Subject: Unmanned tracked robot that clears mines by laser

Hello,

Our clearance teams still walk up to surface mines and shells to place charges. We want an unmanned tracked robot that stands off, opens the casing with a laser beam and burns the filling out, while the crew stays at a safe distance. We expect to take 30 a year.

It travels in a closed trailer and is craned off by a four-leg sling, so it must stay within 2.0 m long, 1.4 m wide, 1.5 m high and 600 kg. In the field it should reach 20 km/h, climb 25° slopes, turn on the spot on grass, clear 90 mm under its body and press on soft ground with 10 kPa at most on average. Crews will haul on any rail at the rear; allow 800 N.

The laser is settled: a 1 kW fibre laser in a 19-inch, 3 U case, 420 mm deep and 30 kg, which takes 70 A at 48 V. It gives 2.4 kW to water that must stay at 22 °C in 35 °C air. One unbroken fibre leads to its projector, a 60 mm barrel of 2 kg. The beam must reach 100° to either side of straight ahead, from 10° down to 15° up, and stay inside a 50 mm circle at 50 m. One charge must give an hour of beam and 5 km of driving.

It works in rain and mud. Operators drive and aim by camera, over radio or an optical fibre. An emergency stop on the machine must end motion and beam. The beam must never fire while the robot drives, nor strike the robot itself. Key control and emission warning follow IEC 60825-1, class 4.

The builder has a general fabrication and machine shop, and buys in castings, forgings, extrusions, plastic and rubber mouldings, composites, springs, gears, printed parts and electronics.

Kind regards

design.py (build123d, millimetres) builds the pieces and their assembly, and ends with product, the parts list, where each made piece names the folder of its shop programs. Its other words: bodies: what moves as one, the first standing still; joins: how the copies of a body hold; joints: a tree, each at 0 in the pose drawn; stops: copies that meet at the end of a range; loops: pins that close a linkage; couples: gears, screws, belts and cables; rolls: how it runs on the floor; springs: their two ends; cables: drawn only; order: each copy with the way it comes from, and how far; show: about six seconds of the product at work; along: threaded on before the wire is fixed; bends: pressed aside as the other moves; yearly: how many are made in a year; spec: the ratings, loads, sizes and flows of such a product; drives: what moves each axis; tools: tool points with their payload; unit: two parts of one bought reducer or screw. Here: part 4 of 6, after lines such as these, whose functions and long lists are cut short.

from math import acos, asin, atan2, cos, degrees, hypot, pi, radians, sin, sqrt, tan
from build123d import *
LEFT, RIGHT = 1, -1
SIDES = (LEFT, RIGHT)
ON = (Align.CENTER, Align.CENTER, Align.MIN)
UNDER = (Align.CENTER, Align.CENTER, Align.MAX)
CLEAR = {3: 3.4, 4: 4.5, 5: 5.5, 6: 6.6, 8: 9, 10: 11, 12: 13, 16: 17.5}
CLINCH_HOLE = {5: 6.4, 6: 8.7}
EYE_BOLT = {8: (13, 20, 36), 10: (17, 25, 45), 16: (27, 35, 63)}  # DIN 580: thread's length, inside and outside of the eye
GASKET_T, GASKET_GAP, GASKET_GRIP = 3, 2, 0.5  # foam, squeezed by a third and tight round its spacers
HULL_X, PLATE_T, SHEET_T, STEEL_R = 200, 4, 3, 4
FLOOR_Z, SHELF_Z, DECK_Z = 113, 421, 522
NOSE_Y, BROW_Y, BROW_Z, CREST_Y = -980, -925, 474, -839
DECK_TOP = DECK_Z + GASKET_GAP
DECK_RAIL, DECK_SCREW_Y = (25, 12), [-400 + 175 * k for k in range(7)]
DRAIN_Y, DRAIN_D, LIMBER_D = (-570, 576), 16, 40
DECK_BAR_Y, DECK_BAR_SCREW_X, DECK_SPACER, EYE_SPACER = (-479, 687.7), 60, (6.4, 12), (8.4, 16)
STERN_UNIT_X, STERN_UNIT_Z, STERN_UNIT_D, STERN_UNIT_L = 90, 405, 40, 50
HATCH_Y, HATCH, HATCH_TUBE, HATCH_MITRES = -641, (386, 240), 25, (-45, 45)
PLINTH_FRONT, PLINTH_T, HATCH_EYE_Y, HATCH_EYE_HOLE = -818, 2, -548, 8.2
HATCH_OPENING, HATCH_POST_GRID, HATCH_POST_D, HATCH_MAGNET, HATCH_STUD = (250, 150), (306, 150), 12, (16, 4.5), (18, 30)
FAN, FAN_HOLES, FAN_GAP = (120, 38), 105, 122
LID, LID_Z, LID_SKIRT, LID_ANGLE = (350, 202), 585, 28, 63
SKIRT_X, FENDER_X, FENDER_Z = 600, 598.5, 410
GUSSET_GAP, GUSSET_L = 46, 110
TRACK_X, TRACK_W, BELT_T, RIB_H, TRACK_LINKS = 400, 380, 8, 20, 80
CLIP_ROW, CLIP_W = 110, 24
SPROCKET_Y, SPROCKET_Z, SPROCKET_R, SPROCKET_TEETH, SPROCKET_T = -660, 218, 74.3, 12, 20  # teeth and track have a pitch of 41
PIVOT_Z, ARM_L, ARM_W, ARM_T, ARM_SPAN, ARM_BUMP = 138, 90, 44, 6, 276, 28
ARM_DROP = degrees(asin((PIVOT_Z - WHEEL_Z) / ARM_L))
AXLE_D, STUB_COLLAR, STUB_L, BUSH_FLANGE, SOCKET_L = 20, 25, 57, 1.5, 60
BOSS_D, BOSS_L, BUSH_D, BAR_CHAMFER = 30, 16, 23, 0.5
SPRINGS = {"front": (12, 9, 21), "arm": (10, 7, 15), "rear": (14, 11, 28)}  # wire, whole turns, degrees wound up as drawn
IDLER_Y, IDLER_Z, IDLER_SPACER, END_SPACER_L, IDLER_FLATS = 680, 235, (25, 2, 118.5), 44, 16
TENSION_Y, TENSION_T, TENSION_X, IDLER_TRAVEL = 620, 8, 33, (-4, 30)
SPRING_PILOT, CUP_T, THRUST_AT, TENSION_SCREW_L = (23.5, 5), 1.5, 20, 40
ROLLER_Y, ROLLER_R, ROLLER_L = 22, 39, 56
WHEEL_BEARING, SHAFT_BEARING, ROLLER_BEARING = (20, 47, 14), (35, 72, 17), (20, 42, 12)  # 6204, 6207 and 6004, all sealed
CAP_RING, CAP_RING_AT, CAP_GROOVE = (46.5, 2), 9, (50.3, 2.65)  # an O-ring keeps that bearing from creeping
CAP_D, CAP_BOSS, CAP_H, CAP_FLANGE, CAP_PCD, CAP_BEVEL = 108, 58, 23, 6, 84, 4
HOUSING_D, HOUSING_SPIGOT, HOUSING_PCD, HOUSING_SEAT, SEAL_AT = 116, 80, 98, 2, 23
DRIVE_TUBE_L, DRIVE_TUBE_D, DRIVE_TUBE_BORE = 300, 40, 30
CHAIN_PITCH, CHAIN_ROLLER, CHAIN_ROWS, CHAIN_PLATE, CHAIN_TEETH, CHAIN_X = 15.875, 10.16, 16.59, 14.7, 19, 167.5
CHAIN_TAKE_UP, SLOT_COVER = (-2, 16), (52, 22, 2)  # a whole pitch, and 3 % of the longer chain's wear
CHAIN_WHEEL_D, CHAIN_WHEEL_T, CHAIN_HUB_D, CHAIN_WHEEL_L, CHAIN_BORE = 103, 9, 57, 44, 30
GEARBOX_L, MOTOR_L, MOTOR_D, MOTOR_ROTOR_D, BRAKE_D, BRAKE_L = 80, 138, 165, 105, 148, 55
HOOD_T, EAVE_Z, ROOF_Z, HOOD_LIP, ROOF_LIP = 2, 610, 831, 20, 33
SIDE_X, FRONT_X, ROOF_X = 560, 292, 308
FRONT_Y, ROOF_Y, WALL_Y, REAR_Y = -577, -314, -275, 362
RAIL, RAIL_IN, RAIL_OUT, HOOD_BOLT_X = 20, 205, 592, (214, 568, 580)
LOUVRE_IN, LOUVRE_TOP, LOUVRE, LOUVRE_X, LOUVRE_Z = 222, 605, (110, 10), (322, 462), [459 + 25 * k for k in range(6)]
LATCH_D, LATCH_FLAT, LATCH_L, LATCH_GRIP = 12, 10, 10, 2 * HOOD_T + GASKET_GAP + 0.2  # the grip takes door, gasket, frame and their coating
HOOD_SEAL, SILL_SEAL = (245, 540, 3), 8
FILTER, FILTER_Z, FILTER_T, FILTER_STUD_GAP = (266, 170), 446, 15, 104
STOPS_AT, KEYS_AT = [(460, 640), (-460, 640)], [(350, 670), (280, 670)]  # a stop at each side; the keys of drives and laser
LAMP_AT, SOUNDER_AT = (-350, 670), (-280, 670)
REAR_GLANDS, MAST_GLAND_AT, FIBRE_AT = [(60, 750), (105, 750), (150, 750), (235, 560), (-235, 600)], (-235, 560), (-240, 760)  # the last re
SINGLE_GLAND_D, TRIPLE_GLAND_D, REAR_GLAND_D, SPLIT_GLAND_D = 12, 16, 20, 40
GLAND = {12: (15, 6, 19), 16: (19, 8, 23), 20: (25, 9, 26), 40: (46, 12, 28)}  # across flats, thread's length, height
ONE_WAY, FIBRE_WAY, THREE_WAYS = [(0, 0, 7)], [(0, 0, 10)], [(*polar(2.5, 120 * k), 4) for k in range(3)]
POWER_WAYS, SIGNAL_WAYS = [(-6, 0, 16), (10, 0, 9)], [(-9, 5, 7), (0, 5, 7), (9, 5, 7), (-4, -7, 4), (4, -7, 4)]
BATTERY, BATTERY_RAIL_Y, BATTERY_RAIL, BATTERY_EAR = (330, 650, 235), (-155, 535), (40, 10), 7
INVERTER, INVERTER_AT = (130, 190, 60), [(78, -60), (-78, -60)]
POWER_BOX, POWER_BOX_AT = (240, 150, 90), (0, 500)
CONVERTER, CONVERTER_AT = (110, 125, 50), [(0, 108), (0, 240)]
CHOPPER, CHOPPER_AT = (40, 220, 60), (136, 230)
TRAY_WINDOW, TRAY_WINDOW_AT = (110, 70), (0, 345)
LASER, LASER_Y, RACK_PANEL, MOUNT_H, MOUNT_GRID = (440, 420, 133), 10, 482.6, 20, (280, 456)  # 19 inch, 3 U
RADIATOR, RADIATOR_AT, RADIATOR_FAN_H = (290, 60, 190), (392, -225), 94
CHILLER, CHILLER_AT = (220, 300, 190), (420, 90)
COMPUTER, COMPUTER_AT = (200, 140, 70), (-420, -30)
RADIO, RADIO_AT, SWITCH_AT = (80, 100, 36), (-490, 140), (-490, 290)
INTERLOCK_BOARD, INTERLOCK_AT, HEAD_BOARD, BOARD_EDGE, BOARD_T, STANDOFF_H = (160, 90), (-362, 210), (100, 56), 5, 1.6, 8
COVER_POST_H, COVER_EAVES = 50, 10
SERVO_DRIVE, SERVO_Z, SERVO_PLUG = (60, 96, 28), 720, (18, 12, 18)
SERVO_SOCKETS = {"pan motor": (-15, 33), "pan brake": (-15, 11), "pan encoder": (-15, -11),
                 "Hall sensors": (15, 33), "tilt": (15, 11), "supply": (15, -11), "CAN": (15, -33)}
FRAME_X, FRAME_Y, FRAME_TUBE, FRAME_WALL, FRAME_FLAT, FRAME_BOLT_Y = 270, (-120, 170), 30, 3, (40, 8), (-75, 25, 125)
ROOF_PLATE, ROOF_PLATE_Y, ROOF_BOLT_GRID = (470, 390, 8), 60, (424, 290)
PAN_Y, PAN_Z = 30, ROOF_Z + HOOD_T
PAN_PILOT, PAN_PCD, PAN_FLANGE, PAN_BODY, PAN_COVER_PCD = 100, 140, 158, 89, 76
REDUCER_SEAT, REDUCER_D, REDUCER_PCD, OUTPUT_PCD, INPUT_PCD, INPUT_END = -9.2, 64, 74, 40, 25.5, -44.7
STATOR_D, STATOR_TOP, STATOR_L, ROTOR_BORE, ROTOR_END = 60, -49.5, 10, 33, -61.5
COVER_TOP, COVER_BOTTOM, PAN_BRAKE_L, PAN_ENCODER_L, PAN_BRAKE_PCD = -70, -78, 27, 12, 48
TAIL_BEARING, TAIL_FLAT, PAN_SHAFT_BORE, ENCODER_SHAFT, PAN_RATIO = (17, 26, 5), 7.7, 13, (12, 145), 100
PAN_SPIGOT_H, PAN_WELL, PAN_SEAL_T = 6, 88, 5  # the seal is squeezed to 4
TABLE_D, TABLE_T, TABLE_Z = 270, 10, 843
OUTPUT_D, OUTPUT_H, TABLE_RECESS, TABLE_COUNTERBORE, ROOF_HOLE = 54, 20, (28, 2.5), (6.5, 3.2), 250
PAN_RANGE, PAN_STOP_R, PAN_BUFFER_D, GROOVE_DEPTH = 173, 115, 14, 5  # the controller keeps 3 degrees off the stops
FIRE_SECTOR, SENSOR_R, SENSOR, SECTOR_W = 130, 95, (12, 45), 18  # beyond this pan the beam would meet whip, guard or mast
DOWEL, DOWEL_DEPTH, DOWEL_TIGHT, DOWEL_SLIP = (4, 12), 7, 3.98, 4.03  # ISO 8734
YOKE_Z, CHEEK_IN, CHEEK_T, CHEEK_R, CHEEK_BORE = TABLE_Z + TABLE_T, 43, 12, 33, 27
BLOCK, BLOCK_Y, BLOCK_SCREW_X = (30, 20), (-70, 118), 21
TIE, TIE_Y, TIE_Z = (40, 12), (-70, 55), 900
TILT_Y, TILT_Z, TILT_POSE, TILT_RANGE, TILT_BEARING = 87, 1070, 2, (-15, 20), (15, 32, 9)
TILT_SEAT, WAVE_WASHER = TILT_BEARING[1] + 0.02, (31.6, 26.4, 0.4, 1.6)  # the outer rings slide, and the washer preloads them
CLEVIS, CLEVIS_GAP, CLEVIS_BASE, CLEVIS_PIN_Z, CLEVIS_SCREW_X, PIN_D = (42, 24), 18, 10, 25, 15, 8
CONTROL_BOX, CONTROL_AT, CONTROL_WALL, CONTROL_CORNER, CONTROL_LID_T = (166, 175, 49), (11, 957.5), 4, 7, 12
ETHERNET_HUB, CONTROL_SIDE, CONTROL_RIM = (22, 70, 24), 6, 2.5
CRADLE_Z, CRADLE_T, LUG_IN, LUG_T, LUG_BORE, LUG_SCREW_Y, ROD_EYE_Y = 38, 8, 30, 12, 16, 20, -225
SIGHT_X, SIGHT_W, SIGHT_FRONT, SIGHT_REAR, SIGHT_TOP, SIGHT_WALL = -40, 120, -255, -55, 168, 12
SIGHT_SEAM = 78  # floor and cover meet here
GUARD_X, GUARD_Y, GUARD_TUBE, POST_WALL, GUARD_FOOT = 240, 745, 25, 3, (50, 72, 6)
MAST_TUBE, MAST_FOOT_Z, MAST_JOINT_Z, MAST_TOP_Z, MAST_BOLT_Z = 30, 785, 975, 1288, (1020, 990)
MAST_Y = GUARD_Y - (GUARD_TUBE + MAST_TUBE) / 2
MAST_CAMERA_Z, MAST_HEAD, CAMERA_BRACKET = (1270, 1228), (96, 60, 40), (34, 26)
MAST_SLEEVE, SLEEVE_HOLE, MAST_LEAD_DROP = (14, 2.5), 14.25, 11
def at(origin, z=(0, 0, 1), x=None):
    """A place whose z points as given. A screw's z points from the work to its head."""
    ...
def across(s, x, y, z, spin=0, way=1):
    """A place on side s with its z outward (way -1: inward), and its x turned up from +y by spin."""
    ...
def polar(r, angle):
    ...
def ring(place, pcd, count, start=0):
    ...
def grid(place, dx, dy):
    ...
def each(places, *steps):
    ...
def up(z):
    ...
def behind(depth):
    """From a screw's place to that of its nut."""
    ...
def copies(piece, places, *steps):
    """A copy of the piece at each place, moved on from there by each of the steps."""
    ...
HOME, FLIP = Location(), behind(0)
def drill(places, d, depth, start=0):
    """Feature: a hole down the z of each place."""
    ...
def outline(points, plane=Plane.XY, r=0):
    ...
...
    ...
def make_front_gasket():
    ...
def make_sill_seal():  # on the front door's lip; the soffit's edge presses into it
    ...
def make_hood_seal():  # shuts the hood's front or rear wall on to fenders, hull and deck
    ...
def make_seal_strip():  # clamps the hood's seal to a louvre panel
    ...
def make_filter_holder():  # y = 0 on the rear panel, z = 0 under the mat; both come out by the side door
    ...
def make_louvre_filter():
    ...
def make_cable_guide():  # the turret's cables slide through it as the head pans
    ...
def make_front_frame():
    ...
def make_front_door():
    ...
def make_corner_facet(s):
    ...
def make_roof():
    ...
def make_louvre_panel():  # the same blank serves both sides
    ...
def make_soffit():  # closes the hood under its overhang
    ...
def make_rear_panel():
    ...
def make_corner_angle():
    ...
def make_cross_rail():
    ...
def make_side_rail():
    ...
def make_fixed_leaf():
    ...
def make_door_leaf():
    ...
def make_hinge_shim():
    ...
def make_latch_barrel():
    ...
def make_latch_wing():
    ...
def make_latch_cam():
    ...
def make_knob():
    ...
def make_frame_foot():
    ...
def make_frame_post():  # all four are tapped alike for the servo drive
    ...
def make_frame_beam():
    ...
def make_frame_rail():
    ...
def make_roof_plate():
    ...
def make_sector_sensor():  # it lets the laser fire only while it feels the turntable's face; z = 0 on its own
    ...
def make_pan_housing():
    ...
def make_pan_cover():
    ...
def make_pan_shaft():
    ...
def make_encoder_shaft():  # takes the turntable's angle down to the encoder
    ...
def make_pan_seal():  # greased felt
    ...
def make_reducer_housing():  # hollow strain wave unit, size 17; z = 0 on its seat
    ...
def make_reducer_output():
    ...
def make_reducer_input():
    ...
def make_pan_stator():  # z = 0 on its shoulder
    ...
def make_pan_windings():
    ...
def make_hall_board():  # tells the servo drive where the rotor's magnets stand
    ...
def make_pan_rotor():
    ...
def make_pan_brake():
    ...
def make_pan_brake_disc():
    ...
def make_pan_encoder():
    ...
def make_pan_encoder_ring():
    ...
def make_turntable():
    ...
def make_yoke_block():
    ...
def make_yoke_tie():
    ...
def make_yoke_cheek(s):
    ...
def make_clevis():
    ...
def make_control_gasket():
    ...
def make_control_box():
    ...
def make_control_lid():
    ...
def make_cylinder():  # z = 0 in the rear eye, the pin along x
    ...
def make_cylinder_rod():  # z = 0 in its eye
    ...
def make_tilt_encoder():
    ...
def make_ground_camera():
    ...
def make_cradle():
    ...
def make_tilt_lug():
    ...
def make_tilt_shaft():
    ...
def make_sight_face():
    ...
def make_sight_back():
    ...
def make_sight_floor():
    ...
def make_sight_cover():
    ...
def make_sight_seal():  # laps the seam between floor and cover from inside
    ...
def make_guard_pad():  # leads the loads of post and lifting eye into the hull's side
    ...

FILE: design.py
def make_mast_sleeve():  # keeps the bolts from crushing the mast
    return round_tube(*MAST_SLEEVE, MAST_TUBE)


def make_mast_plate():
    with BuildPart() as plate:
        with BuildSketch(Plane.YZ):
            with Locations((0, 16)):
                RectangleRounded(42, 92, 18)
        extrude(amount=PLATE_T / 2, both=True)
        drill([across(LEFT, PLATE_T / 2, 0, z - MAST_JOINT_Z) for z in MAST_BOLT_Z], CLEAR[8], PLATE_T)
    return plate.part


def make_mast_cap():
    with BuildPart() as cap:
        with BuildSketch():
            RectangleRounded(MAST_HEAD[0] - 4, MAST_HEAD[1] - 10, 12)
        extrude(amount=PLATE_T)
        drill(MAST_HEAD_FEET, CLEAR[5], PLATE_T)
        drill([FLIP], 24, PLATE_T)  # for the aerial's plug
    return cap.part


def make_mast_head():
    with BuildPart() as head:
        with BuildSketch():
            RectangleRounded(*MAST_HEAD[:2], 16)
        extrude(amount=MAST_HEAD[2])
        fillet(head.edges().group_by(Axis.Z)[-1], 9)
        drill(MAST_HEAD_FEET, 5, 10)
    return head.part


def make_mast_camera():
    with BuildPart() as camera:
        Box(40, 32, 30, align=ON)
        fillet(camera.edges().filter_by(Axis.Z), 3)
        revolve(steps(30, [(24, 44)]), Axis.Z)
        drill([up(44)], 16, 2)
        drill([FLIP], 5, 12)
    return camera.part


def make_camera_bracket():  # z = 0 on the mast's front
    (high, reach), x = CAMERA_BRACKET, MAST_TUBE / 2 + 0.3
    with BuildPart() as bracket:
        extrude(folded([(-x, -reach), (-x, 0), (x, 0), (x, -reach)], HOOD_T, HOOD_T, Plane.XZ), high / 2, both=True)
        drill([FLIP, Pos(0, -MAST_LEAD_DROP) * FLIP], CLEAR[5], HOOD_T)
    return bracket.part


def make_star_knob():
    with BuildPart() as knob:
        Cylinder(7, 13, align=ON)
        with BuildSketch(Plane.XY.offset(13)):
            Circle(20)
            with PolarLocations(23, 7):
                Circle(6, mode=Mode.SUBTRACT)
        extrude(amount=13)
        drill([FLIP], 8, 14)
    return knob.part


def make_aerial_foot():
    with BuildPart() as foot:
        revolve(outline([(0, 0), (44, 0), (44, 16), (40, 20), (10, 20), (10, 104), (0, 104)], Plane.XZ), Axis.Z)
        with Locations(up(20)):
            Sphere(30, arc_size1=0, align=ON)
    return foot.part


def make_aerial_whip():
    with BuildPart() as whip:
        revolve(outline([(0, 104), (9, 104), (8, 160), (1.5, 185), (1.2, 736), (0, 736)], Plane.XZ), Axis.Z)
        revolve(steps(378, [(8, 414)], edge=1), Axis.Z)  # loading coil
    return whip.part


# ---- Equipment ----

def make_cased_unit(size, fins=0):
    """An electronics unit in its case, with tapped feet and so many cooling grooves in its lid."""
    with BuildPart() as unit:
        Box(*size, align=ON)
        chamfer(unit.edges().filter_by(Axis.Z), 4)
        if fins:
            with Locations(up(size[2])), GridLocations((size[0] - 16) / fins, 0, fins, 1):
                Box(6, size[1], 12, align=UNDER, mode=Mode.SUBTRACT)
        drill(feet(size), 5, 10)
    return unit.part


def make_battery():
    with BuildPart() as battery:
        Box(*BATTERY, align=ON)
        chamfer(battery.edges().filter_by(Axis.Z), 6)
        Box(BATTERY[0] - 40, BATTERY_GRID[1] + 30, BATTERY_EAR, align=ON)
        drill(grid(FLIP, *BATTERY_GRID), CLEAR[8], BATTERY_EAR)
        with Locations(*grid(Pos(TRAY_WINDOW_AT[0], TRAY_WINDOW_AT[1] - sum(BATTERY_RAIL_Y) / 2, BATTERY[2]), 50, 0)):
            Cylinder(12, 14, align=ON)  # terminals
    return battery.part


def make_laser_source():
    with BuildPart() as source:
        Box(*LASER, align=ON)
        with Locations((0, -LASER[1] / 2)):
            Box(RACK_PANEL, 4, LASER[2], align=ON)
        with GridLocations(MOUNT_GRID[0], 0, 2, 1):
            Box(40, MOUNT_GRID[1] + 26, 5, align=ON)
        drill(grid(FLIP, *MOUNT_GRID), CLEAR[6], 5)
    return source.part


def make_laser_mount():
    with BuildPart() as mount:
        revolve(steps(-18, [(6, 0), (25, MOUNT_H)]), Axis.Z)
        drill([up(MOUNT_H)], 6, 6)
    return mount.part

def make_radiator():
    with BuildPart() as radiator:
        Box(*RADIATOR, align=ON)
        with Locations(*[(0, 0, z) for z in range(40, RADIATOR[2] - 15, 12)]):
            Box(RADIATOR[0] - 50, RADIATOR[1], 8, mode=Mode.SUBTRACT)  # air ways between the flat tubes
        drill(feet(RADIATOR), 5, 10)
    return radiator.part


def make_radiator_seal():  # as squeezed between radiator and louvres, so that its hot air all leaves the hood
    with BuildPart() as seal:
        with BuildSketch(Plane((0, -RADIATOR[1] / 2, RADIATOR[2] - 80), (1, 0, 0), (0, -1, 0))):
            Rectangle(274, 160)
            Rectangle(254, 140, mode=Mode.SUBTRACT)
        extrude(amount=RADIATOR_AT[1] - RADIATOR[1] / 2 - WALL_Y - HOOD_T)
    return seal.part


def make_fan():
    size, depth = FAN
    with BuildPart() as fan:
        with BuildSketch():
            RectangleRounded(size, size, 6)
            Circle(size / 2 - 2, mode=Mode.SUBTRACT)
        extrude(amount=depth)
        Cylinder(27, depth, align=ON)
        with Locations(up(depth)), PolarLocations(0, 2, 45, 180):
            Box(size, 6, 4, align=UNDER)
        for d in (72, 88, 104):  # finger guard
            extrude(annulus(d, d - 3, depth), -2)
        with Locations(*each(ring(up(17), 80, 5), Rot(35, 0, 0))):
            Box(30, 30, 2)
        drill(grid(FLIP, FAN_HOLES, FAN_HOLES), 4.3, depth)
    return fan.part


def make_chiller():  # compressor, evaporator, pump and tank in one case; the two radiators are its condensers
    with BuildPart() as chiller:
        add(make_cased_unit(CHILLER))
        with Locations((-50, 100, CHILLER[2])):
            Cylinder(22, 20, align=ON)  # filler
    return chiller.part


def make_tabbed_unit(size):
    with BuildPart() as unit:
        Box(*size, align=ON)
        Box(size[0] / 2, size[1] + 20, SHEET_T, align=ON)
        drill(tab_holes(size), CLEAR[3], SHEET_T)
    return unit.part


def make_servo_plug():  # keyed by the rib that carries its latch
    with BuildPart() as plug:
        Box(*SERVO_PLUG, align=ON)
        with Locations((SERVO_PLUG[0] / 2, 0)):
            Box(4, 5, SERVO_PLUG[2] - 4, align=ON)
    return plug.part


def make_board(size):
    with BuildPart() as board:
        Box(*size, BOARD_T, align=ON)
        drill(each(board_holes(size), FLIP), 3.2, BOARD_T)
    return board.part


def make_board_cover():  # keeps drips from the door off the interlock board
    with BuildPart() as cover:
        with BuildSketch():
            RectangleRounded(*(size + 2 * COVER_EAVES for size in INTERLOCK_BOARD), 6)
        extrude(amount=HOOD_T)
        drill(each(board_holes(INTERLOCK_BOARD), FLIP), CLEAR[3], HOOD_T)
    return cover.part


def make_stern_unit(handle):
    """The battery's isolator with its handle, or the charging socket with its cap."""
    with BuildPart() as unit:
        revolve(steps(-STERN_UNIT_L, [(STERN_UNIT_D - 4, -14), (STERN_UNIT_D, 0), (56, 5), (46, 10 if handle else 24)], edge=1), Axis.Z)
        if handle:
            Box(12, 42, 24, align=ON)
    return unit.part


def make_panel_head(*outside):
    """The front of a 22 mm panel device; outside gives the steps above its collar."""
    with BuildPart() as head:
        revolve(steps(-13, [(22, 0), (29.5, 9), *outside], edge=1), Axis.Z)
    return head.part


def make_contact_block():
    with BuildPart() as block:
        Cylinder(14.5, 14, align=ON)
        with Locations(up(14)):
            Box(30, 38, 31, align=ON)
        drill([FLIP], 22, 13)
    return block.part


def make_gland(d, ways):  # as tightened on its cables
    flats, entry, high = GLAND[d]
    with BuildPart() as gland:
        revolve(steps(-entry, [(d, 0), (flats - 1, high)], edge=1), Axis.Z)
        extrude(hexagon(flats), 5)
        for x, y, bore in ways:
            drill([Pos(x, y, high)], bore, high + entry)
    return gland.part


# ---- Standard parts ----

def hexagon(flats, z=0):
    with BuildSketch(Plane.XY.offset(z)) as sketch:
        RegularPolygon(flats / 2, 6, major_radius=False)
    return sketch.sketch


def make_cap_screw(d, length):  # ISO 4762
    head, key = {3: (5.5, 2.5), 4: (7, 3), 5: (8.5, 4), 6: (10, 5), 8: (13, 6)}[d]
    with BuildPart() as screw:
        Cylinder(d / 2, length, align=UNDER)
        Cylinder(head / 2, d, align=ON)
        extrude(hexagon(key, d), -d / 2, mode=Mode.SUBTRACT)
    return screw.part


def make_button_screw(d, length):  # ISO 7380
    head, key, high = *{3: (5.7, 2), 4: (7.6, 2.5), 5: (9.5, 3), 6: (10.5, 4)}[d], 0.55 * d
    with BuildPart() as screw:
        Cylinder(d / 2, length, align=UNDER)
        revolve(outline([(0, 0), (head / 2, 0), (0.45 * head, 0.4 * high), (0.25 * head, high), (0, high)], Plane.XZ), Axis.Z)
        extrude(hexagon(key, high), -0.6 * high, mode=Mode.SUBTRACT)
    return screw.part


def make_sunk_screw(d, length):  # ISO 10642
    with BuildPart() as screw:
        Cylinder(d / 2, length, align=UNDER)
        Cone(d / 2, 1.12 * d, 0.62 * d, align=UNDER)
        extrude(hexagon({5: 3, 8: 5}[d]), -0.4 * d, mode=Mode.SUBTRACT)
    return screw.part


def make_set_screw():  # ISO 4026 M3 x 3
    with BuildPart() as screw:
        revolve(steps(-3, [(3, 0)], edge=0.35), Axis.Z)
        extrude(hexagon(1.5), -1.2, mode=Mode.SUBTRACT)
    return screw.part


def make_dowel():  # z = 0 on the end that goes in first
    (d, length), lead = DOWEL, 0.63
    with BuildPart() as dowel:
        with Locations(up(lead)):
            Cylinder(d / 2, length - lead, align=ON)
        fillet(dowel.edges().sort_by(Axis.Z)[-1], 0.08 * d)
        Cone(d / 2 - lead * tan(radians(15)), d / 2, lead, align=ON)
    return dowel.part


def make_hex_bolt(d, length):  # ISO 4017
    flats, high = {8: (13, 5.3), 10: (16, 6.4), 12: (18, 7.5)}[d]
    with BuildPart() as bolt:
        Cylinder(d / 2, length, align=UNDER)
        extrude(hexagon(flats), high)
    return bolt.part


def make_flange_bolt(d, length):  # DIN 6921
    flats, high, rim = {8: (13, 8.1, 18), 12: (16, 11.5, 26.6)}[d]
    with BuildPart() as bolt:
        Cylinder(d / 2, length, align=UNDER)
        Cylinder(rim / 2, 0.2 * d, align=ON)
        extrude(hexagon(flats), high)
    return bolt.part


def make_nut(d, flats, high, collar=0):  # ISO 4032; with a collar, ISO 10511
    with BuildPart() as nut:
        extrude(hexagon(flats), high)
        Cylinder(0.45 * flats, high + collar, align=ON)
        Hole(d / 2)
    return nut.part


def make_clinch_stud(d, length):
    with BuildPart() as stud:
        Cylinder(d / 2, length, align=ON)
        chamfer(stud.edges().sort_by(Axis.Z)[-1], 0.12 * d)
    return stud.part


def make_knurled_nut():  # DIN 466 M5
    with BuildPart() as nut:
        revolve(steps(0, [(10, 6.5), (20, 11.5)], [(5, 11.5)], 0.3), Axis.Z)
    return nut.part


def make_clinch_nut(d):
    body, high = {5: (8.7, 2), 6: (11, 4)}[d]
    with BuildPart() as nut:
        revolve(steps(-0.9, [(CLINCH_HOLE[d], 0), (body, high)], [(d, high)], 0), Axis.Z)
    return nut.part


def make_rivet_nut():
    head = SKIRT_X - FENDER_X
    with BuildPart() as nut:
        revolve(steps(-16.5, [(10.9, 0), (16, head)], [(8, -8.5), (9, head)], 0), Axis.Z)
    return nut.part


def make_rivet(grip):
    with BuildPart() as rivet:
        half = [(1.5, 2), (3.5, 1.6), (5, 0.7), (5, 0), (2.4, 0), (2.4, -grip), (3.5, -grip), (2.6, -grip - 4.8), (1.5, -grip - 4.8)]
        revolve(outline(half, Plane.XZ), Axis.Z)
    return rivet.part


def make_eye_bolt(d):  # DIN 580
    length, eye, outside = EYE_BOLT[d]
    with BuildPart() as bolt:
        half = [(0, -length), (d / 2, -length), (d / 2, 0), (eye / 2, 0), (eye / 2, 0.36 * d), (0.3 * d, 0.8 * d), (0, 0.8 * d)]
        revolve(outline(half, Plane.XZ), Axis.Z)
        with Locations(up(outside / 2) * Rot(90, 0, 0)):
            Torus((outside + eye) / 4 - 0.1, (outside - eye) / 4)
    return bolt.part


def make_shoulder_screw():  # ISO 7379 8 x 30; z = 0 under the head
    with BuildPart() as screw:
        revolve(steps(-41, [(6, -30), (PIN_D - 0.02, 0), (13, 5.5)], edge=0.3), Axis.Z)
        extrude(hexagon(4, 5.5), -3.3, mode=Mode.SUBTRACT)
    return screw.part


def make_standoff(high, stud):
    with BuildPart() as standoff:
        extrude(hexagon(5.5), high)
        Cylinder(1.5, stud, align=UNDER)
        drill([up(high)], 3, 6)
    return standoff.part


def make_washer(bore, d, t):
    return round_tube(d, (d - bore) / 2, t)


def make_wave_washer():  # three waves, as squeezed
    outside, bore, t, high = WAVE_WASHER
    rims = [Edge.make_spline([(*polar(d / 2, angle), (high - t) * cos(radians(1.5 * angle)) ** 2) for angle in range(0, 360, 10)], periodic=True)
            for d in (bore, outside)]
    with BuildPart() as washer:
        extrude(Face.make_surface_from_curves(*rims), t, dir=(0, 0, 1))
    return washer.part


def make_o_ring(bore, cord):
    with BuildPart() as o_ring:
        Torus((bore + cord) / 2, cord / 2)
    return o_ring.part


def make_arm_bush():
    with BuildPart() as bush:
        revolve(steps(-15, [(BUSH_D, 0), (30, BUSH_FLANGE)], [(AXLE_D + 0.08, BUSH_FLANGE)], 0), Axis.Z)
    return bush.part


def make_magnet():
    with BuildPart() as magnet:
        Cylinder(3, 3, align=ON)
    return magnet.part


def make_circlip(bore, d, t):
    with BuildPart() as clip:
        extrude(annulus(d, bore), t)
        Box(bore / 6, d, t, align=(Align.CENTER, Align.MIN, Align.MIN), mode=Mode.SUBTRACT)
    return clip.part


def make_inner_ring(size):
    bore, outside, width = size
    return make_washer(bore, bore + 0.32 * (outside - bore), width)


def make_outer_ring(size):  # with its balls and seals
    bore, outside, width = size
    inside, race = bore + 0.32 * (outside - bore) + 0.06, outside - 0.3 * (outside - bore)
    with BuildPart() as outer:
        revolve(steps(0, [(outside, width)], [(race, 0.3), (inside, width - 0.3), (race, width)], 0), Axis.Z)
    return outer.part


def make_shaft_seal():  # DIN 3760 AS 40 x 62 x 7
    with BuildPart() as seal:
        revolve(outline([(20, 0), (31, 0), (31, 7), (28, 7), (28, 2), (23, 2), (22.5, 6.5), (20, 5), (21.5, 2), (20, 0.7)], Plane.XZ), Axis.Z)
    return seal.part


if __name__ == "__main__":
    springs = {(s, kind): [p for p, (side, _), k in zip(PIVOTS, STATIONS, ARM_KINDS) if (side, k) == (s, kind)] for s in SIDES for kind in SPRINGS}
    plates = {w: [across(LEFT, s * (TRACK_X + w * PLATE_ROW), y, PIVOT_Z, -ARM_DROP) for s, y in STATIONS] for w in SIDES}
    tracks = [Pos(s * TRACK_X, 0, 0) for s in SIDES]
    shafts = [across(s, TRACK_X, SPROCKET_Y, SPROCKET_Z, LEAVES[3] + 180 / SPROCKET_TEETH) for s in SIDES]
    tilt_bearings = [across(s, CHEEK_IN, TILT_Y, TILT_Z) for s in SIDES]
    standoffs = each([INTERLOCK], *board_holes(INTERLOCK_BOARD)) + each([CONTROL_FLOOR * HEAD_BOARD_AT], *board_holes(HEAD_BOARD))
    guard_bolts, mast = each(GUARD_FEET, *GUARD_HOLES), Pos(0, MAST_Y, 0)
    reducer, stator, pan_brake = PAN * up(REDUCER_SEAT), PAN * up(STATOR_TOP), PAN * up(COVER_BOTTOM) * FLIP
    hatch = Pos(0, HATCH_Y, DECK_Z + PLINTH_T + HATCH_TUBE / 2)
    long_bar, short_bar = (size - HATCH_TUBE for size in HATCH)
    assembly = Compound(children=[
        HOME * make_belly(),  # Belly-1
        HOME * make_hull_side(LEFT),  # Left hull side-1
        HOME * make_hull_side(RIGHT),  # Right hull side-1
        Pos(0, NOSE_Y, SHELF_Z) * make_nose_shelf(),  # Nose shelf-1
        HOME * make_nose_cover(),  # Nose cover-1
        *copies(make_tow_cheek(), grid(HOME, 2 * HULL_X + PLATE_T, 0)),  # Tow cheek
        *copies(make_bulkhead(), BULKHEADS),  # Bulkhead
        *copies(make_deck_rail(), grid(up(DECK_Z - SHEET_T - DECK_RAIL[1]), 2 * DECK_RAIL_X, 0)),  # Deck rail
        *copies(make_deck_bar(), [Pos(0, y, DECK_Z - SHEET_T - DECK_RAIL[1]) for y in DECK_BAR_Y], Rot(0, 0, 90)),  # Deck bar
        *copies(make_battery_rail(), [Pos(0, y, FLOOR_Z + SHEET_T) for y in BATTERY_RAIL_Y], Rot(0, 0, 90)),  # Battery rail
        HOME * make_fender(LEFT),  # Left fender-1
        HOME * make_fender(RIGHT),  # Right fender-1
        *copies(make_ring_gusset(), TOW_RINGS, *grid(HOME, GUSSET_GAP, 0)),  # Ring gusset
        *copies(make_fender_rail(), FENDER_RAILS, up(-SHEET_T)),  # Fender rail
        *copies(make_guard_pad(), GUARD_FEET, up(-SHEET_T)),  # Guard pad
        *copies(make_hatch_bar(HATCH[0]), [hatch, hatch * Rot(0, 0, 180)], at((-long_bar / 2, short_bar / 2, 0), (1, 0, 0), (0, 1, 0))),  # Hatch long bar
        *copies(make_hatch_short_bar(), [hatch, hatch * Rot(0, 180, 0)], at((long_bar / 2, -short_bar / 2, 0), (0, 1, 0), (1, 0, 0))),  # Hatch short bar
        *copies(make_eye_bolt(8), [across(s, HATCH[0] / 2, HATCH_EYE_Y, hatch.position.Z) for s in SIDES]),  # Hatch eye
        GRILLE * make_hatch_plinth(),  # Hatch plinth-1
        *copies(make_hatch_stud(), HATCH_POSTS, FLIP),  # Hatch stud
        Pos(0, HATCH_Y, LID_Z) * make_hatch_lid(),  # Hatch lid-1
        *copies(make_hatch_post(), HATCH_POSTS, up(HATCH_MAGNET[1])),  # Hatch post
        GRILLE * make_hatch_grille(),  # Hatch grille-1
        *copies(make_button_screw(5, 10), [GRILLE * up(HOOD_T)], *GRILLE_HOLES),  # Grille screw
        *copies(make_clinch_nut(5), [GRILLE * behind(SHEET_T)], *GRILLE_HOLES),  # Grille nut
        *copies(make_fan(), HULL_FANS),  # Hull fan
        *copies(make_cap_screw(4, 50), HULL_FAN_HOLES, behind(HOOD_T)),  # Hull fan screw
        *copies(make_nut(4, 7, 3.2, 1.8), HULL_FAN_HOLES, up(FAN[1])),  # Hull fan nut
        GRILLE * up(HOOD_T) * make_hatch_filter(),  # Hatch filter-1
        *copies(make_pot_magnet(), HATCH_POSTS),  # Hatch magnet
        HOME * make_deck(),  # Deck-1
        *copies(make_button_screw(6, 12), DECK_SCREWS),  # Deck screw
        HOME * make_deck_gasket(),  # Deck gasket-1
        *copies(make_washer(*DECK_SPACER, GASKET_GAP), DECK_SCREWS, behind(SHEET_T)),  # Deck spacer
        *copies(make_washer(*EYE_SPACER, GASKET_GAP), LASHING_EYES, behind(SHEET_T)),  # Eye spacer
        SERVICE * up(GASKET_GAP) * make_service_cover(),  # Service cover-1
        *copies(make_outlet_vent(), [SERVICE * up(GASKET_GAP)], *OUTLETS),  # Outlet vent
        *copies(make_button_screw(4, 10), [SERVICE * up(GASKET_GAP)], *OUTLET_SCREWS),  # Outlet screw
        SERVICE * make_service_gasket(),  # Service gasket-1
        *copies(make_washer(*DECK_SPACER, GASKET_GAP), [SERVICE], *SERVICE_HOLES),  # Service spacer
        *copies(make_button_screw(6, 12), [SERVICE * up(GASKET_GAP + SHEET_T)], *SERVICE_HOLES),  # Service screw
        *copies(make_clinch_nut(6), [SERVICE * behind(SHEET_T)], *SERVICE_HOLES),  # Service nut
        STERN_UNITS[0] * make_stern_unit(True),  # Battery isolator-1
        STERN_UNITS[1] * make_stern_unit(False),  # Charging socket-1
        *copies(make_nut(STERN_UNIT_D, 50, 7), STERN_UNITS, behind(SHEET_T)),  # Stern nut
        DECK_GLANDS[0] * make_gland(SPLIT_GLAND_D, POWER_WAYS),  # Power gland-1
        DECK_GLANDS[1] * make_gland(SPLIT_GLAND_D, SIGNAL_WAYS),  # Signal gland-1
        *copies(make_nut(SPLIT_GLAND_D, 50, 7), DECK_GLANDS, behind(SHEET_T)),  # Deck gland nut
        *copies(make_drain_valve(), DRAINS),  # Drain valve
        *copies(make_nut(DRAIN_D, 19, 4), DRAINS, behind(SHEET_T)),  # Drain nut
        *copies(make_eye_bolt(8), LASHING_EYES, Rot(0, 0, 60)),  # Lashing eye
        *copies(make_eye_bolt(16), LIFT_EYES, Rot(0, 0, 90)),  # Lifting eye
        *copies(make_nut(16, 24, 14.8), LIFT_EYES, behind(SHEET_T + GUARD_FOOT[2])),  # Lifting eye nut
        *copies(make_eye_bolt(10), [p * Rot(0, 0, turn) for p, turn in zip(TOW_RINGS, (-25, 35, 25, -20))]),  # Tow ring
        *copies(make_nut(10, 16, 8.4, 3), TOW_RINGS, behind(SHEET_T)),  # Tow ring nut
        *copies(make_mud_flap(), MUD_FLAPS),  # Mud flap
        *copies(make_mud_strip(), MUD_FLAPS, up(SHEET_T)),  # Mud flap strip
        *copies(make_rivet(2 * SHEET_T + HOOD_T), each(MUD_FLAPS, *MUD_HOLES), up(SHEET_T + HOOD_T)),  # Mud flap rivet
        HOME * make_skirt(LEFT),  # Left skirt-1
        HOME * make_skirt(RIGHT),  # Right skirt-1
        *copies(make_flange_bolt(8, 25), SKIRT_BOLTS),  # Skirt bolt
        *copies(make_rivet_nut(), SKIRT_BOLTS, up(FENDER_X - SKIRT_X - PLATE_T)),  # Skirt rivet nut

        *copies(make_track(), tracks),  # Track
        *copies(make_track_clips(), tracks, *grid(HOME, 2 * CLIP_ROW, 0)),  # Track clips
        *copies(make_pivot_bar(), PIVOTS),  # Pivot bar
        *copies(make_flange_bolt(12, 25), PIVOT_BOLTS),  # Inner pivot bolt
        *copies(make_flange_bolt(12, 25), PIVOTS, up(SKIRT_X + PLATE_T - HULL_X)),  # Outer pivot bolt
        *copies(make_pivot_socket(), PIVOTS),  # Pivot socket
        *copies(make_skirt_socket(), PIVOTS, behind(HULL_X - SKIRT_X)),  # Skirt socket
        *copies(make_arm_tube(), ARM_ENDS[::2], Pos(ARM_L, 0) * behind(2 * ARM_T)),  # Arm tube
        *copies(make_arm_boss(), ARM_ENDS),  # Arm boss
        *copies(make_arm_bush(), ARM_ENDS),  # Arm bush
        *copies(make_arm_plate(tail=True), plates[-1]),  # Stop plate
        *copies(make_arm_plate(), plates[1]),  # Arm plate
        *copies(make_wheel_stub(), ARM_ENDS, Pos(ARM_L, 0)),  # Wheel stub
        *copies(make_droop_block(), DROOP_BUFFERS),  # Droop block
        *copies(make_bump_stop(), DROOP_BUFFERS),  # Droop buffer
        *copies(make_spring_seat(), ARM_ENDS, behind(BOSS_L + 0.5)),  # Spring seat
        *copies(make_arm_spring(LEFT, "front"), springs[LEFT, "front"]),  # Left front spring
        *copies(make_arm_spring(LEFT, "arm"), springs[LEFT, "arm"]),  # Left arm spring
        *copies(make_arm_spring(LEFT, "rear"), springs[LEFT, "rear"]),  # Left rear spring
        *copies(make_arm_spring(RIGHT, "front"), springs[RIGHT, "front"]),  # Right front spring
        *copies(make_arm_spring(RIGHT, "arm"), springs[RIGHT, "arm"]),  # Right arm spring
        *copies(make_arm_spring(RIGHT, "rear"), springs[RIGHT, "rear"]),  # Right rear spring
        *copies(make_stop_pin(), STOP_PINS),  # Stop pin
        *copies(make_stop_stay(), STOP_STAYS),  # Stop stay
        *copies(make_bump_block(), BUFFERS),  # Bump block
        *copies(make_bump_stop(), BUFFERS),  # Bump stop
        *copies(make_wheel_hub(), WHEELS),  # Wheel hub
        *copies(make_tyre(), WHEELS),  # Tyre
        *copies(make_inner_ring(WHEEL_BEARING), WHEELS, up(-WHEEL_BEARING[2] / 2)),  # Wheel bearing inner
        *copies(make_outer_ring(WHEEL_BEARING), WHEELS, up(-WHEEL_BEARING[2] / 2)),  # Wheel bearing outer
        *copies(make_circlip(41.5, 49.5, 1.75), WHEELS, up(WHEEL_BEARING[2] / 2 + 0.05)),  # Hub circlip
        *copies(make_circlip(19, 24.2, 1.2), ROAD_WHEELS, up(WHEEL_BEARING[2] / 2 + 0.05)),  # Wheel circlip
        *copies(make_idler_axle(), IDLERS),  # Idler axle
        *copies(make_idler_spacer(), IDLERS, up(-IDLER_SPACER[2] / 2)),  # Idler spacer
        *copies(make_guide_disc(), GUIDE_DISCS),  # Guide disc
        *copies(make_end_spacer(), GUIDE_DISCS, up(-IDLER_SPACER[2] / 2), behind(-IDLER_SPACER[2] / 2)),  # End spacer
        *copies(make_tension_bracket(), [across(s, x, IDLER_Y, IDLER_Z, 0, w) for s in SIDES for x, w in ((HULL_X, 1), (SKIRT_X, -1))]),  # Tension bracket
        *copies(make_hex_bolt(8, TENSION_SCREW_L), TENSIONERS, up(TENSION_SCREW_L - THRUST_AT)),  # Tension screw
        *copies(make_nut(8, 13, 6.8), TENSIONERS),  # Tension nut
        *copies(make_spring_cup(), TENSIONERS, behind(TENSION_T)),  # Spring cup
        *copies(make_tension_spring(), TENSIONERS, behind(TENSION_T + CUP_T)),  # Tension spring
        *copies(make_thrust_pad(), TENSIONERS, up(-PAD_AT)),  # Thrust pad
        *copies(make_roller_axle(), ROLLER_AXLES),  # Roller axle
        *copies(make_flange_bolt(12, 25), ROLLER_AXLES, behind(PLATE_T)),  # Roller bolt
        *copies(make_return_roller(), ROLLERS),  # Return roller
        *copies(make_inner_ring(ROLLER_BEARING), ROLLER_BEARINGS),  # Roller bearing inner
        *copies(make_outer_ring(ROLLER_BEARING), ROLLER_BEARINGS),  # Roller bearing outer
        *copies(make_circlip(19, 24.2, 1.2), ROLLERS, up(ROLLER_L / 2 + 0.15)),  # Roller circlip

        *copies(make_drive_tube(), shafts, up(-DRIVE_TUBE_L / 2)),  # Drive tube
        *copies(make_sprocket_disc(), shafts, up(-CLIP_ROW), up(CLIP_ROW)),  # Track sprocket
        *copies(make_inner_stub(), SHAFT_WHEELS, behind(HULL_X - CHAIN_X)),  # Inner stub shaft
        *copies(make_outer_stub(), CAPS),  # Outer stub shaft
        *copies(make_bearing_housing(), HOUSINGS),  # Bearing housing
        *copies(make_hex_bolt(8, 20), HOUSING_SCREWS),  # Housing screw
        *copies(make_inner_ring(SHAFT_BEARING), HOUSINGS, up(HOUSING_SEAT)),  # Shaft bearing inner
        *copies(make_outer_ring(SHAFT_BEARING), HOUSINGS, up(HOUSING_SEAT)),  # Shaft bearing outer
        *copies(make_circlip(64, 75, 2.5), HOUSINGS, behind(0.05 - HOUSING_SEAT)),  # Housing circlip
        *copies(make_circlip(33, 40.8, 1.5), HOUSINGS, behind(0.05 - HOUSING_SEAT)),  # Shaft circlip
        *copies(make_shaft_seal(), HOUSINGS, behind(-SEAL_AT - 7)),  # Shaft seal
        *copies(make_bearing_cap(), CAPS),  # Bearing cap
        *copies(make_o_ring(*CAP_RING), CAPS, up(CAP_RING_AT)),  # Cap ring
        *copies(make_inner_ring(WHEEL_BEARING), CAPS, up(2)),  # Cap bearing inner
        *copies(make_outer_ring(WHEEL_BEARING), CAPS, up(2)),  # Cap bearing outer
        *copies(make_hex_bolt(8, 16), CAPS, *ring(up(CAP_FLANGE), CAP_PCD, 4)),  # Cap bolt
        *copies(make_nut(8, 14, 6.5), CAPS, *ring(behind(PLATE_T), CAP_PCD, 4)),  # Cap nut
        *copies(make_chain_wheel(), SHAFT_WHEELS + MOTOR_WHEELS),  # Chain wheel
        *copies(make_key(), SHAFT_WHEELS + MOTOR_WHEELS, *KEYWAYS),  # Key
        *copies(make_circlip(28.6, 35.6, 1.5), MOTOR_WHEELS, behind(CHAIN_WHEEL_L / 2 + 0.05)),  # Gearbox circlip
        *copies(make_washer(13, 37, 3), SHAFT_ENDS),  # End washer
        *copies(make_hex_bolt(12, 25), SHAFT_ENDS, up(3)),  # End bolt
        CHAINS[LEFT] * make_chain(LEFT),  # Left chain-1
        CHAINS[RIGHT] * make_chain(RIGHT),  # Right chain-1
        *copies(make_oiler_bracket(), OILERS),  # Oiler bracket
        *copies(make_chain_oiler(), OILERS),  # Chain oiler
        *copies(make_oil_brush(), OILERS),  # Oil brush
        *copies(make_lantern(), GEARMOTORS, FLIP),  # Lantern
        *copies(make_slot_cover(), GEARBOX_BOLTS),  # Slot cover
        *copies(make_hex_bolt(8, 70), GEARBOX_BOLTS, up(SLOT_COVER[2])),  # Gearbox bolt
        *copies(make_gearbox(), GEARMOTORS),  # Gearbox
        *copies(make_planet_carrier(), MOTOR_WHEELS),  # Gearbox output
        *copies(make_traction_motor(), GEARMOTORS, up(GEARBOX_L)),  # Traction motor
        *copies(make_traction_rotor(), GEARMOTORS, up(GEARBOX_L)),  # Traction rotor
        *copies(make_traction_brake(), GEARMOTORS, up(GEARBOX_L + MOTOR_L)),  # Traction brake
        *copies(make_traction_encoder(), GEARMOTORS, up(GEARBOX_L + MOTOR_L + BRAKE_L)),  # Traction encoder

        BATTERY_PLACE * make_battery(),  # Battery-1

        *copies(make_cap_screw(8, 16), grid(BATTERY_PLACE, *BATTERY_GRID), up(BATTERY_EAR)),  # Battery screw
        HOME * make_tray(),  # Power tray-1
        *copies(make_button_screw(5, 10), TRAY_SCREWS),  # Tray screw
        *copies(make_clinch_nut(5), TRAY_SCREWS, behind(2 * SHEET_T)),  # Tray nut
        *copies(make_cased_unit(INVERTER, 9), [ON_TRAY * Pos(*p) for p in INVERTER_AT]),  # Inverter
        ON_TRAY * Pos(*POWER_BOX_AT) * make_cased_unit(POWER_BOX),  # Power box-1
        ON_TRAY * Pos(*CHOPPER_AT) * make_cased_unit(CHOPPER, 2),  # Braking chopper-1
        *copies(make_cased_unit(CONVERTER, 7), [ON_TRAY * Pos(*p) for p in CONVERTER_AT]),  # Converter
        *copies(make_button_screw(5, 10), TRAY_UNIT_SCREWS),  # Tray unit screw
        Pos(0, LASER_Y, DECK_TOP + MOUNT_H) * make_laser_source(),  # Laser source-1
        *copies(make_laser_mount(), LASER_MOUNTS),  # Laser mount
        *copies(make_clinch_nut(6), LASER_MOUNTS, behind(SHEET_T)),  # Laser mount nut
        *copies(make_cap_screw(6, 10), LASER_MOUNTS, up(MOUNT_H + 5)),  # Laser screw
        *copies(make_radiator(), [ON_FENDER * Pos(*p) for p in RADIATORS]),  # Radiator
        *copies(make_radiator_seal(), [ON_FENDER * Pos(*p) for p in RADIATORS]),  # Radiator seal
        *copies(make_fan(), RADIATOR_FANS),  # Fan
        ON_FENDER * Pos(*CHILLER_AT) * make_chiller(),  # Chiller-1
        ON_FENDER * Pos(*COMPUTER_AT) * make_cased_unit(COMPUTER, 14),  # Computer-1
        ON_FENDER * Pos(*RADIO_AT) * make_cased_unit(RADIO),  # Radio-1
        ON_FENDER * Pos(*SWITCH_AT) * make_cased_unit(RADIO),  # Fibre converter-1
        *copies(make_button_screw(5, 10), FENDER_UNIT_SCREWS),  # Fender unit screw
        INTERLOCK * up(STANDOFF_H) * make_board(INTERLOCK_BOARD),  # Interlock board-1
        *copies(make_standoff(STANDOFF_H, 3.5), standoffs),  # Standoff
        *copies(make_standoff(COVER_POST_H, 6), standoffs[:4], up(STANDOFF_H + BOARD_T)),  # Cover standoff
        INTERLOCK * up(STANDOFF_H + BOARD_T + COVER_POST_H) * make_board_cover(),  # Board cover-1
        *copies(make_button_screw(3, 6), each(standoffs[:4], up(COVER_POST_H + HOOD_T)) + standoffs[4:], up(STANDOFF_H + BOARD_T)),  # Board screw
        *copies(make_frame_foot(), grid(ON_FENDER, 2 * FRAME_X, 0)),  # Frame foot
        *copies(make_frame_post(), FRAME_POSTS),  # Frame post
        *copies(make_frame_beam(), [across(LEFT, -FRAME_X - FRAME_TUBE / 2, y, ROOF_Z - FRAME_FLAT[1] - FRAME_TUBE / 2) for y in FRAME_Y]),  # Frame beam
        *copies(make_frame_rail(), grid(up(ROOF_Z - FRAME_FLAT[1]), ROOF_BOLT_GRID[0], 0)),  # Frame rail
        *copies(make_hex_bolt(10, 25), FRAME_BOLTS, up(FRAME_FLAT[1])),  # Frame bolt
        *copies(make_nut(10, 16, 8.4, 3), FRAME_BOLTS, behind(SHEET_T)),  # Frame nut
        SERVO * make_tabbed_unit(SERVO_DRIVE),  # Servo drive-1
        *copies(make_servo_plug(), [SERVO * Pos(x, y, SERVO_DRIVE[2]) for x, y in SERVO_SOCKETS.values()]),  # Servo plug
        *copies(make_button_screw(3, 8), [SERVO], *tab_holes(SERVO_DRIVE)),  # Servo drive screw

        *copies(make_cross_rail(), [Pos(0, y, FENDER_Z) * Rot(0, 0, -90 * s) for s in SIDES for y in RAIL_Y]),  # Cross rail
        *copies(make_side_rail(), [at((s * (SIDE_X - RAIL / 2), RAIL_Y[0] + RAIL / 2, FENDER_Z + RAIL / 2), (0, 1, 0)) for s in SIDES]),  # Side rail
        *copies(make_cap_screw(5, 30), HOOD_SCREWS),  # Hood screw
        *copies(make_clinch_nut(5), HOOD_SCREWS, behind(RAIL + SHEET_T)),  # Hood nut
        HOME * make_side_panel(LEFT),  # Left side panel-1
        HOME * make_side_panel(RIGHT),  # Right side panel-1
        *copies(make_louvre_panel(), [HOME, Pos(0, 2 * WALL_Y + HOOD_T) * Rot(0, 0, 180)]),  # Louvre panel
        HOME * make_soffit(),  # Soffit-1
        HOME * make_rear_panel(),  # Rear panel-1
        *copies(make_corner_angle(), CORNER_ANGLES),  # Corner angle
        HOME * make_corner_facet(LEFT),  # Left facet-1
        HOME * make_corner_facet(RIGHT),  # Right facet-1
        HOME * make_front_frame(),  # Front frame-1
        HOME * make_roof(),  # Roof-1
        *copies(make_rivet(2 * HOOD_T), HOOD_RIVETS),  # Hood rivet
        *copies(make_seal_strip(), SEAL_RIVETS[1::3], up(-SEAL_GRIP)),  # Seal strip
        *copies(make_rivet(SEAL_GRIP), SEAL_RIVETS),  # Seal rivet
        HOME * make_front_door(),  # Front door-1
        *copies(make_side_door(), [HOME, SIDE_FACE[RIGHT].location * Rot(0, 180, 0) * SIDE_SLOPE[LEFT].offset(GASKET_GAP).location.inverse()]),  # Side door
        *copies(make_side_gasket(), [HOME, SIDE_SLOPE[RIGHT].offset(GASKET_T).location * Rot(0, 180, 0) * SIDE_SLOPE[LEFT].location.inverse()]),  # Side gasket
        HOME * make_front_gasket(),  # Front gasket-1
        Pos(0, FRONT_Y - GASKET_GAP, LOUVRE_TOP) * make_sill_seal(),  # Sill seal-1
        *copies(make_hood_seal(), [Pos(0, WALL_Y + HOOD_T + HOOD_SEAL[2]), Pos(0, REAR_Y - HOOD_T)]),  # Hood seal
        *copies(make_filter_holder(), FILTERS),  # Filter holder
        *copies(make_louvre_filter(), FILTERS),  # Louvre filter
        *copies(make_clinch_stud(5, 30), FILTERS, *FILTER_STUDS),  # Filter stud
        *copies(make_knurled_nut(), each(FILTERS, *FILTER_STUDS), up(FILTER_T + 2 * HOOD_T)),  # Filter nut
        CABLE_GUIDE * make_cable_guide(),  # Cable guide-1
        GUIDE_SCREW * up(2) * make_button_screw(5, 10),  # Guide screw-1
        GUIDE_SCREW * behind(HOOD_T) * make_clinch_nut(5),  # Guide nut-1
        *copies(make_fixed_leaf(), HINGES),  # Hinge fixed leaf
        *copies(make_door_leaf(), HINGES),  # Hinge door leaf
        *copies(make_hinge_shim(), HINGE_SHIMS),  # Hinge shim
        *copies(make_rivet(4 * HOOD_T), HINGES, *FIXED_LEAF_HOLES),  # Hinge rivet
        *copies(make_rivet(2 * HOOD_T), HINGES, *DOOR_LEAF_HOLES),  # Door rivet
        *copies(make_latch_barrel(), LATCHES),  # Latch barrel
        *copies(make_nut(LATCH_D, 14, 2.5), LATCHES, behind(HOOD_T)),  # Latch nut
        *copies(make_latch_wing(), LATCHES),  # Latch wing
        *copies(make_latch_cam(), LATCHES),  # Latch cam
        *copies(make_knob(), KNOBS),  # Door knob
        *copies(make_button_screw(5, 10), KNOBS, behind(HOOD_T)),  # Knob screw
        *copies(make_panel_head((20, 20), (40, 39)), STOPS),  # Stop button
        *copies(make_contact_block(), STOPS, behind(HOOD_T)),  # Stop contacts
        *copies(make_panel_head((19, 16)), [on_rear_panel(*p) for p in KEYS_AT]),  # Key switch
        *copies(make_contact_block(), [on_rear_panel(*p) for p in KEYS_AT], behind(HOOD_T)),  # Key contacts
        *copies(make_panel_head((26, 16)), LAMPS),  # Warning lamp
        *copies(make_contact_block(), LAMPS, behind(HOOD_T)),  # Lamp holder
        on_rear_panel(*SOUNDER_AT) * make_panel_head((26, 12)),  # Sounder-1
        on_rear_panel(*SOUNDER_AT) * behind(HOOD_T) * make_contact_block(),  # Sounder body-1
        *copies(make_gland(REAR_GLAND_D, ONE_WAY), [on_rear_panel(*p) for p in REAR_GLANDS]),  # Rear gland
        on_rear_panel(*MAST_GLAND_AT) * make_gland(REAR_GLAND_D, THREE_WAYS),  # Mast gland-1
        *copies(make_nut(REAR_GLAND_D, 26, 6), [on_rear_panel(*p) for p in (*REAR_GLANDS, MAST_GLAND_AT)], behind(HOOD_T)),  # Rear gland nut
        on_rear_panel(*FIBRE_AT) * make_gland(SPLIT_GLAND_D, FIBRE_WAY),  # Fibre gland-1
        on_rear_panel(*FIBRE_AT) * behind(HOOD_T) * make_nut(SPLIT_GLAND_D, 50, 7),  # Fibre gland nut-1

        PAN * make_roof_plate(),  # Roof plate-1
        *copies(make_flange_bolt(8, 20), ROOF_BOLTS),  # Roof bolt
        PAN * PAN_STOP * make_cap_screw(6, 10),  # Pan stop-1
        PAN * PAN_STOP * make_washer(9.6, PAN_BUFFER_D, 6),  # Pan buffer-1
        PAN * PAN_SENSOR * up(1) * make_sector_sensor(),  # Sector sensor-1
        PAN * PAN_SENSOR * behind(ROOF_PLATE[2]) * make_nut(SENSOR[0], 18, 6),  # Sensor nut-1
        PAN * make_pan_housing(),  # Pan housing-1
        *copies(make_sunk_screw(8, 20), PAN_SCREWS),  # Pan housing screw
        reducer * make_reducer_housing(),  # Pan reducer-1
        reducer * make_reducer_output(),  # Pan reducer output-1
        reducer * make_reducer_input(),  # Pan reducer input-1
        *copies(make_cap_screw(3, 16), ring(reducer * up(7), REDUCER_PCD, 12)),  # Reducer screw
        PAN * make_pan_shaft(),  # Pan shaft-1
        *copies(make_cap_screw(3, 20), ring(PAN * up(ROTOR_END) * FLIP, INPUT_PCD, 6)),  # Pan shaft screw
        stator * make_pan_stator(),  # Pan stator-1
        stator * make_pan_windings(),  # Pan windings-1
        stator * make_hall_board(),  # Pan Hall sensors-1
        stator * make_pan_rotor(),  # Pan rotor-1
        PAN * make_pan_cover(),  # Pan cover-1
        *copies(make_cap_screw(4, 16), ring(pan_brake, PAN_COVER_PCD, 4, 45)),  # Pan cover screw
        PAN * behind(-3 - COVER_TOP) * make_inner_ring(TAIL_BEARING),  # Tail bearing inner-1
        PAN * behind(-3 - COVER_TOP) * make_outer_ring(TAIL_BEARING),  # Tail bearing outer-1
        pan_brake * make_pan_brake(),  # Pan brake-1
        pan_brake * make_pan_brake_disc(),  # Pan brake disc-1
        pan_brake * up(PAN_BRAKE_L) * make_pan_encoder(),  # Pan encoder-1
        pan_brake * up(PAN_BRAKE_L) * make_pan_encoder_ring(),  # Pan encoder ring-1
        pan_brake * up(PAN_BRAKE_L) * ENCODER_SCREW * make_set_screw(),  # Encoder screw-1
        *copies(make_cap_screw(3, 45), ring(pan_brake * up(PAN_BRAKE_L + PAN_ENCODER_L), PAN_BRAKE_PCD, 3)),  # Pan brake screw
        Pos(0, PAN_Y, YOKE_Z) * FLIP * make_encoder_shaft(),  # Encoder shaft-1
        PAN * up(PAN_SPIGOT_H) * make_pan_seal(),  # Pan seal-1
        Pos(0, PAN_Y, TABLE_Z) * make_turntable(),  # Turntable-1
        *copies(make_cap_screw(3, 10), ring(Pos(0, PAN_Y, YOKE_Z - TABLE_COUNTERBORE[1]), OUTPUT_PCD, 12)),  # Turntable screw
        *copies(make_yoke_block(), [Pos(0, y, YOKE_Z + BLOCK[1] / 2) for y in BLOCK_Y]),  # Yoke block
        *copies(make_cap_screw(6, 30), BLOCK_SCREWS),  # Block screw
        *copies(make_yoke_tie(), [Pos(0, y, TIE_Z - TIE[1] / 2) for y in TIE_Y]),  # Yoke tie
        HOME * make_yoke_cheek(LEFT),  # Left yoke cheek-1
        HOME * make_yoke_cheek(RIGHT),  # Right yoke cheek-1
        *copies(make_sunk_screw(5, 20), CHEEK_SCREWS),  # Cheek screw
        *copies(make_dowel(), BLOCK_DOWELS + TIE_DOWELS + each([HEAD], *CRADLE_DOWELS), up(-DOWEL_DEPTH)),  # Dowel
        GROUND_CAMERA * make_ground_camera(),  # Ground camera-1
        *copies(make_cap_screw(4, 12), [GROUND_CAMERA], *GROUND_CAMERA_HOLES),  # Ground camera screw
        CONTROL * make_control_box(),  # Control box-1
        *copies(make_cap_screw(5, 14), [CONTROL], *CONTROL_HOLES),  # Control box screw
        CONTROL * up(CONTROL_BOX[2]) * make_control_lid(),  # Control lid-1
        CONTROL * up(CONTROL_BOX[2] - GASKET_GAP) * make_control_gasket(),  # Control gasket-1
        *copies(make_button_screw(4, 20), [CONTROL * up(CONTROL_BOX[2] + CONTROL_LID_T)], *CONTROL_LID_HOLES),  # Control lid screw
        *copies(make_gland(SINGLE_GLAND_D, ONE_WAY), [CONTROL], *SINGLE_GLANDS),  # Cable gland
        *copies(make_gland(TRIPLE_GLAND_D, THREE_WAYS), each([CONTROL], *TRIPLE_GLANDS) + [SIGHT * SIGHT_GLAND]),  # Triple gland
        CONTROL_FLOOR * ETHERNET_HUB_AT * make_tabbed_unit(ETHERNET_HUB),  # Ethernet hub-1
        *copies(make_button_screw(3, 6), [CONTROL_FLOOR], *UNIT_HOLES),  # Ethernet hub screw
        CONTROL_FLOOR * HEAD_BOARD_AT * up(STANDOFF_H) * make_board(HEAD_BOARD),  # Head board-1
        *copies(make_clevis(), CLEVISES),  # Clevis
        *copies(make_button_screw(5, 20), grid(CLEVISES[0] * behind(TIE[1]), 2 * CLEVIS_SCREW_X, 0)),  # Lower clevis screw
        *copies(make_button_screw(5, 16), grid(CLEVISES[1] * behind(CRADLE_T), 2 * CLEVIS_SCREW_X, 0)),  # Upper clevis screw
        *copies(make_shoulder_screw(), CLEVISES, across(LEFT, CLEVIS[0] / 2, 0, CLEVIS_PIN_Z)),  # Clevis pin
        CYLINDER * make_cylinder(),  # Tilt cylinder-1
        CYLINDER_ROD * make_cylinder_rod(),  # Tilt cylinder rod-1
        *copies(make_inner_ring(TILT_BEARING), tilt_bearings),  # Tilt bearing inner
        *copies(make_outer_ring(TILT_BEARING), tilt_bearings),  # Tilt bearing outer
        *copies(make_washer(15.1, 21, 1), tilt_bearings, FLIP),  # Tilt shim
        tilt_bearings[0] * up(TILT_BEARING[2]) * make_wave_washer(),  # Tilt wave washer-1
        TILT_ENCODER * make_tilt_encoder(),  # Tilt encoder-1
        TILT_ENCODER * up(-1) * make_magnet(),  # Tilt encoder magnet-1
        *copies(make_cap_screw(3, 10), [TILT_ENCODER], *TILT_ENCODER_HOLES),  # Tilt encoder screw

        HEAD * make_cradle(),  # Cradle-1
        HEAD * Rot(0, 90, 0) * make_tilt_shaft(),  # Tilt shaft-1
        *copies(make_tilt_lug(), grid(HEAD, 2 * LUG_IN + LUG_T, 0)),  # Tilt lug
        *copies(make_button_screw(6, 20), [HEAD], *LUG_SCREWS),  # Lug screw
        SIGHT * make_sight_floor(),  # Sight floor-1
        SIGHT * make_sight_face(),  # Sight face-1
        SIGHT * make_sight_back(),  # Sight back-1
        SIGHT * make_sight_cover(),  # Sight cover-1
        *copies(make_sight_seal(), grid(SIGHT * Pos(0, sum(SIGHT_WALL_Y) / 2, SIGHT_SEAM), SIGHT_W - 2 * HOOD_T - 1, 0)),  # Sight seal
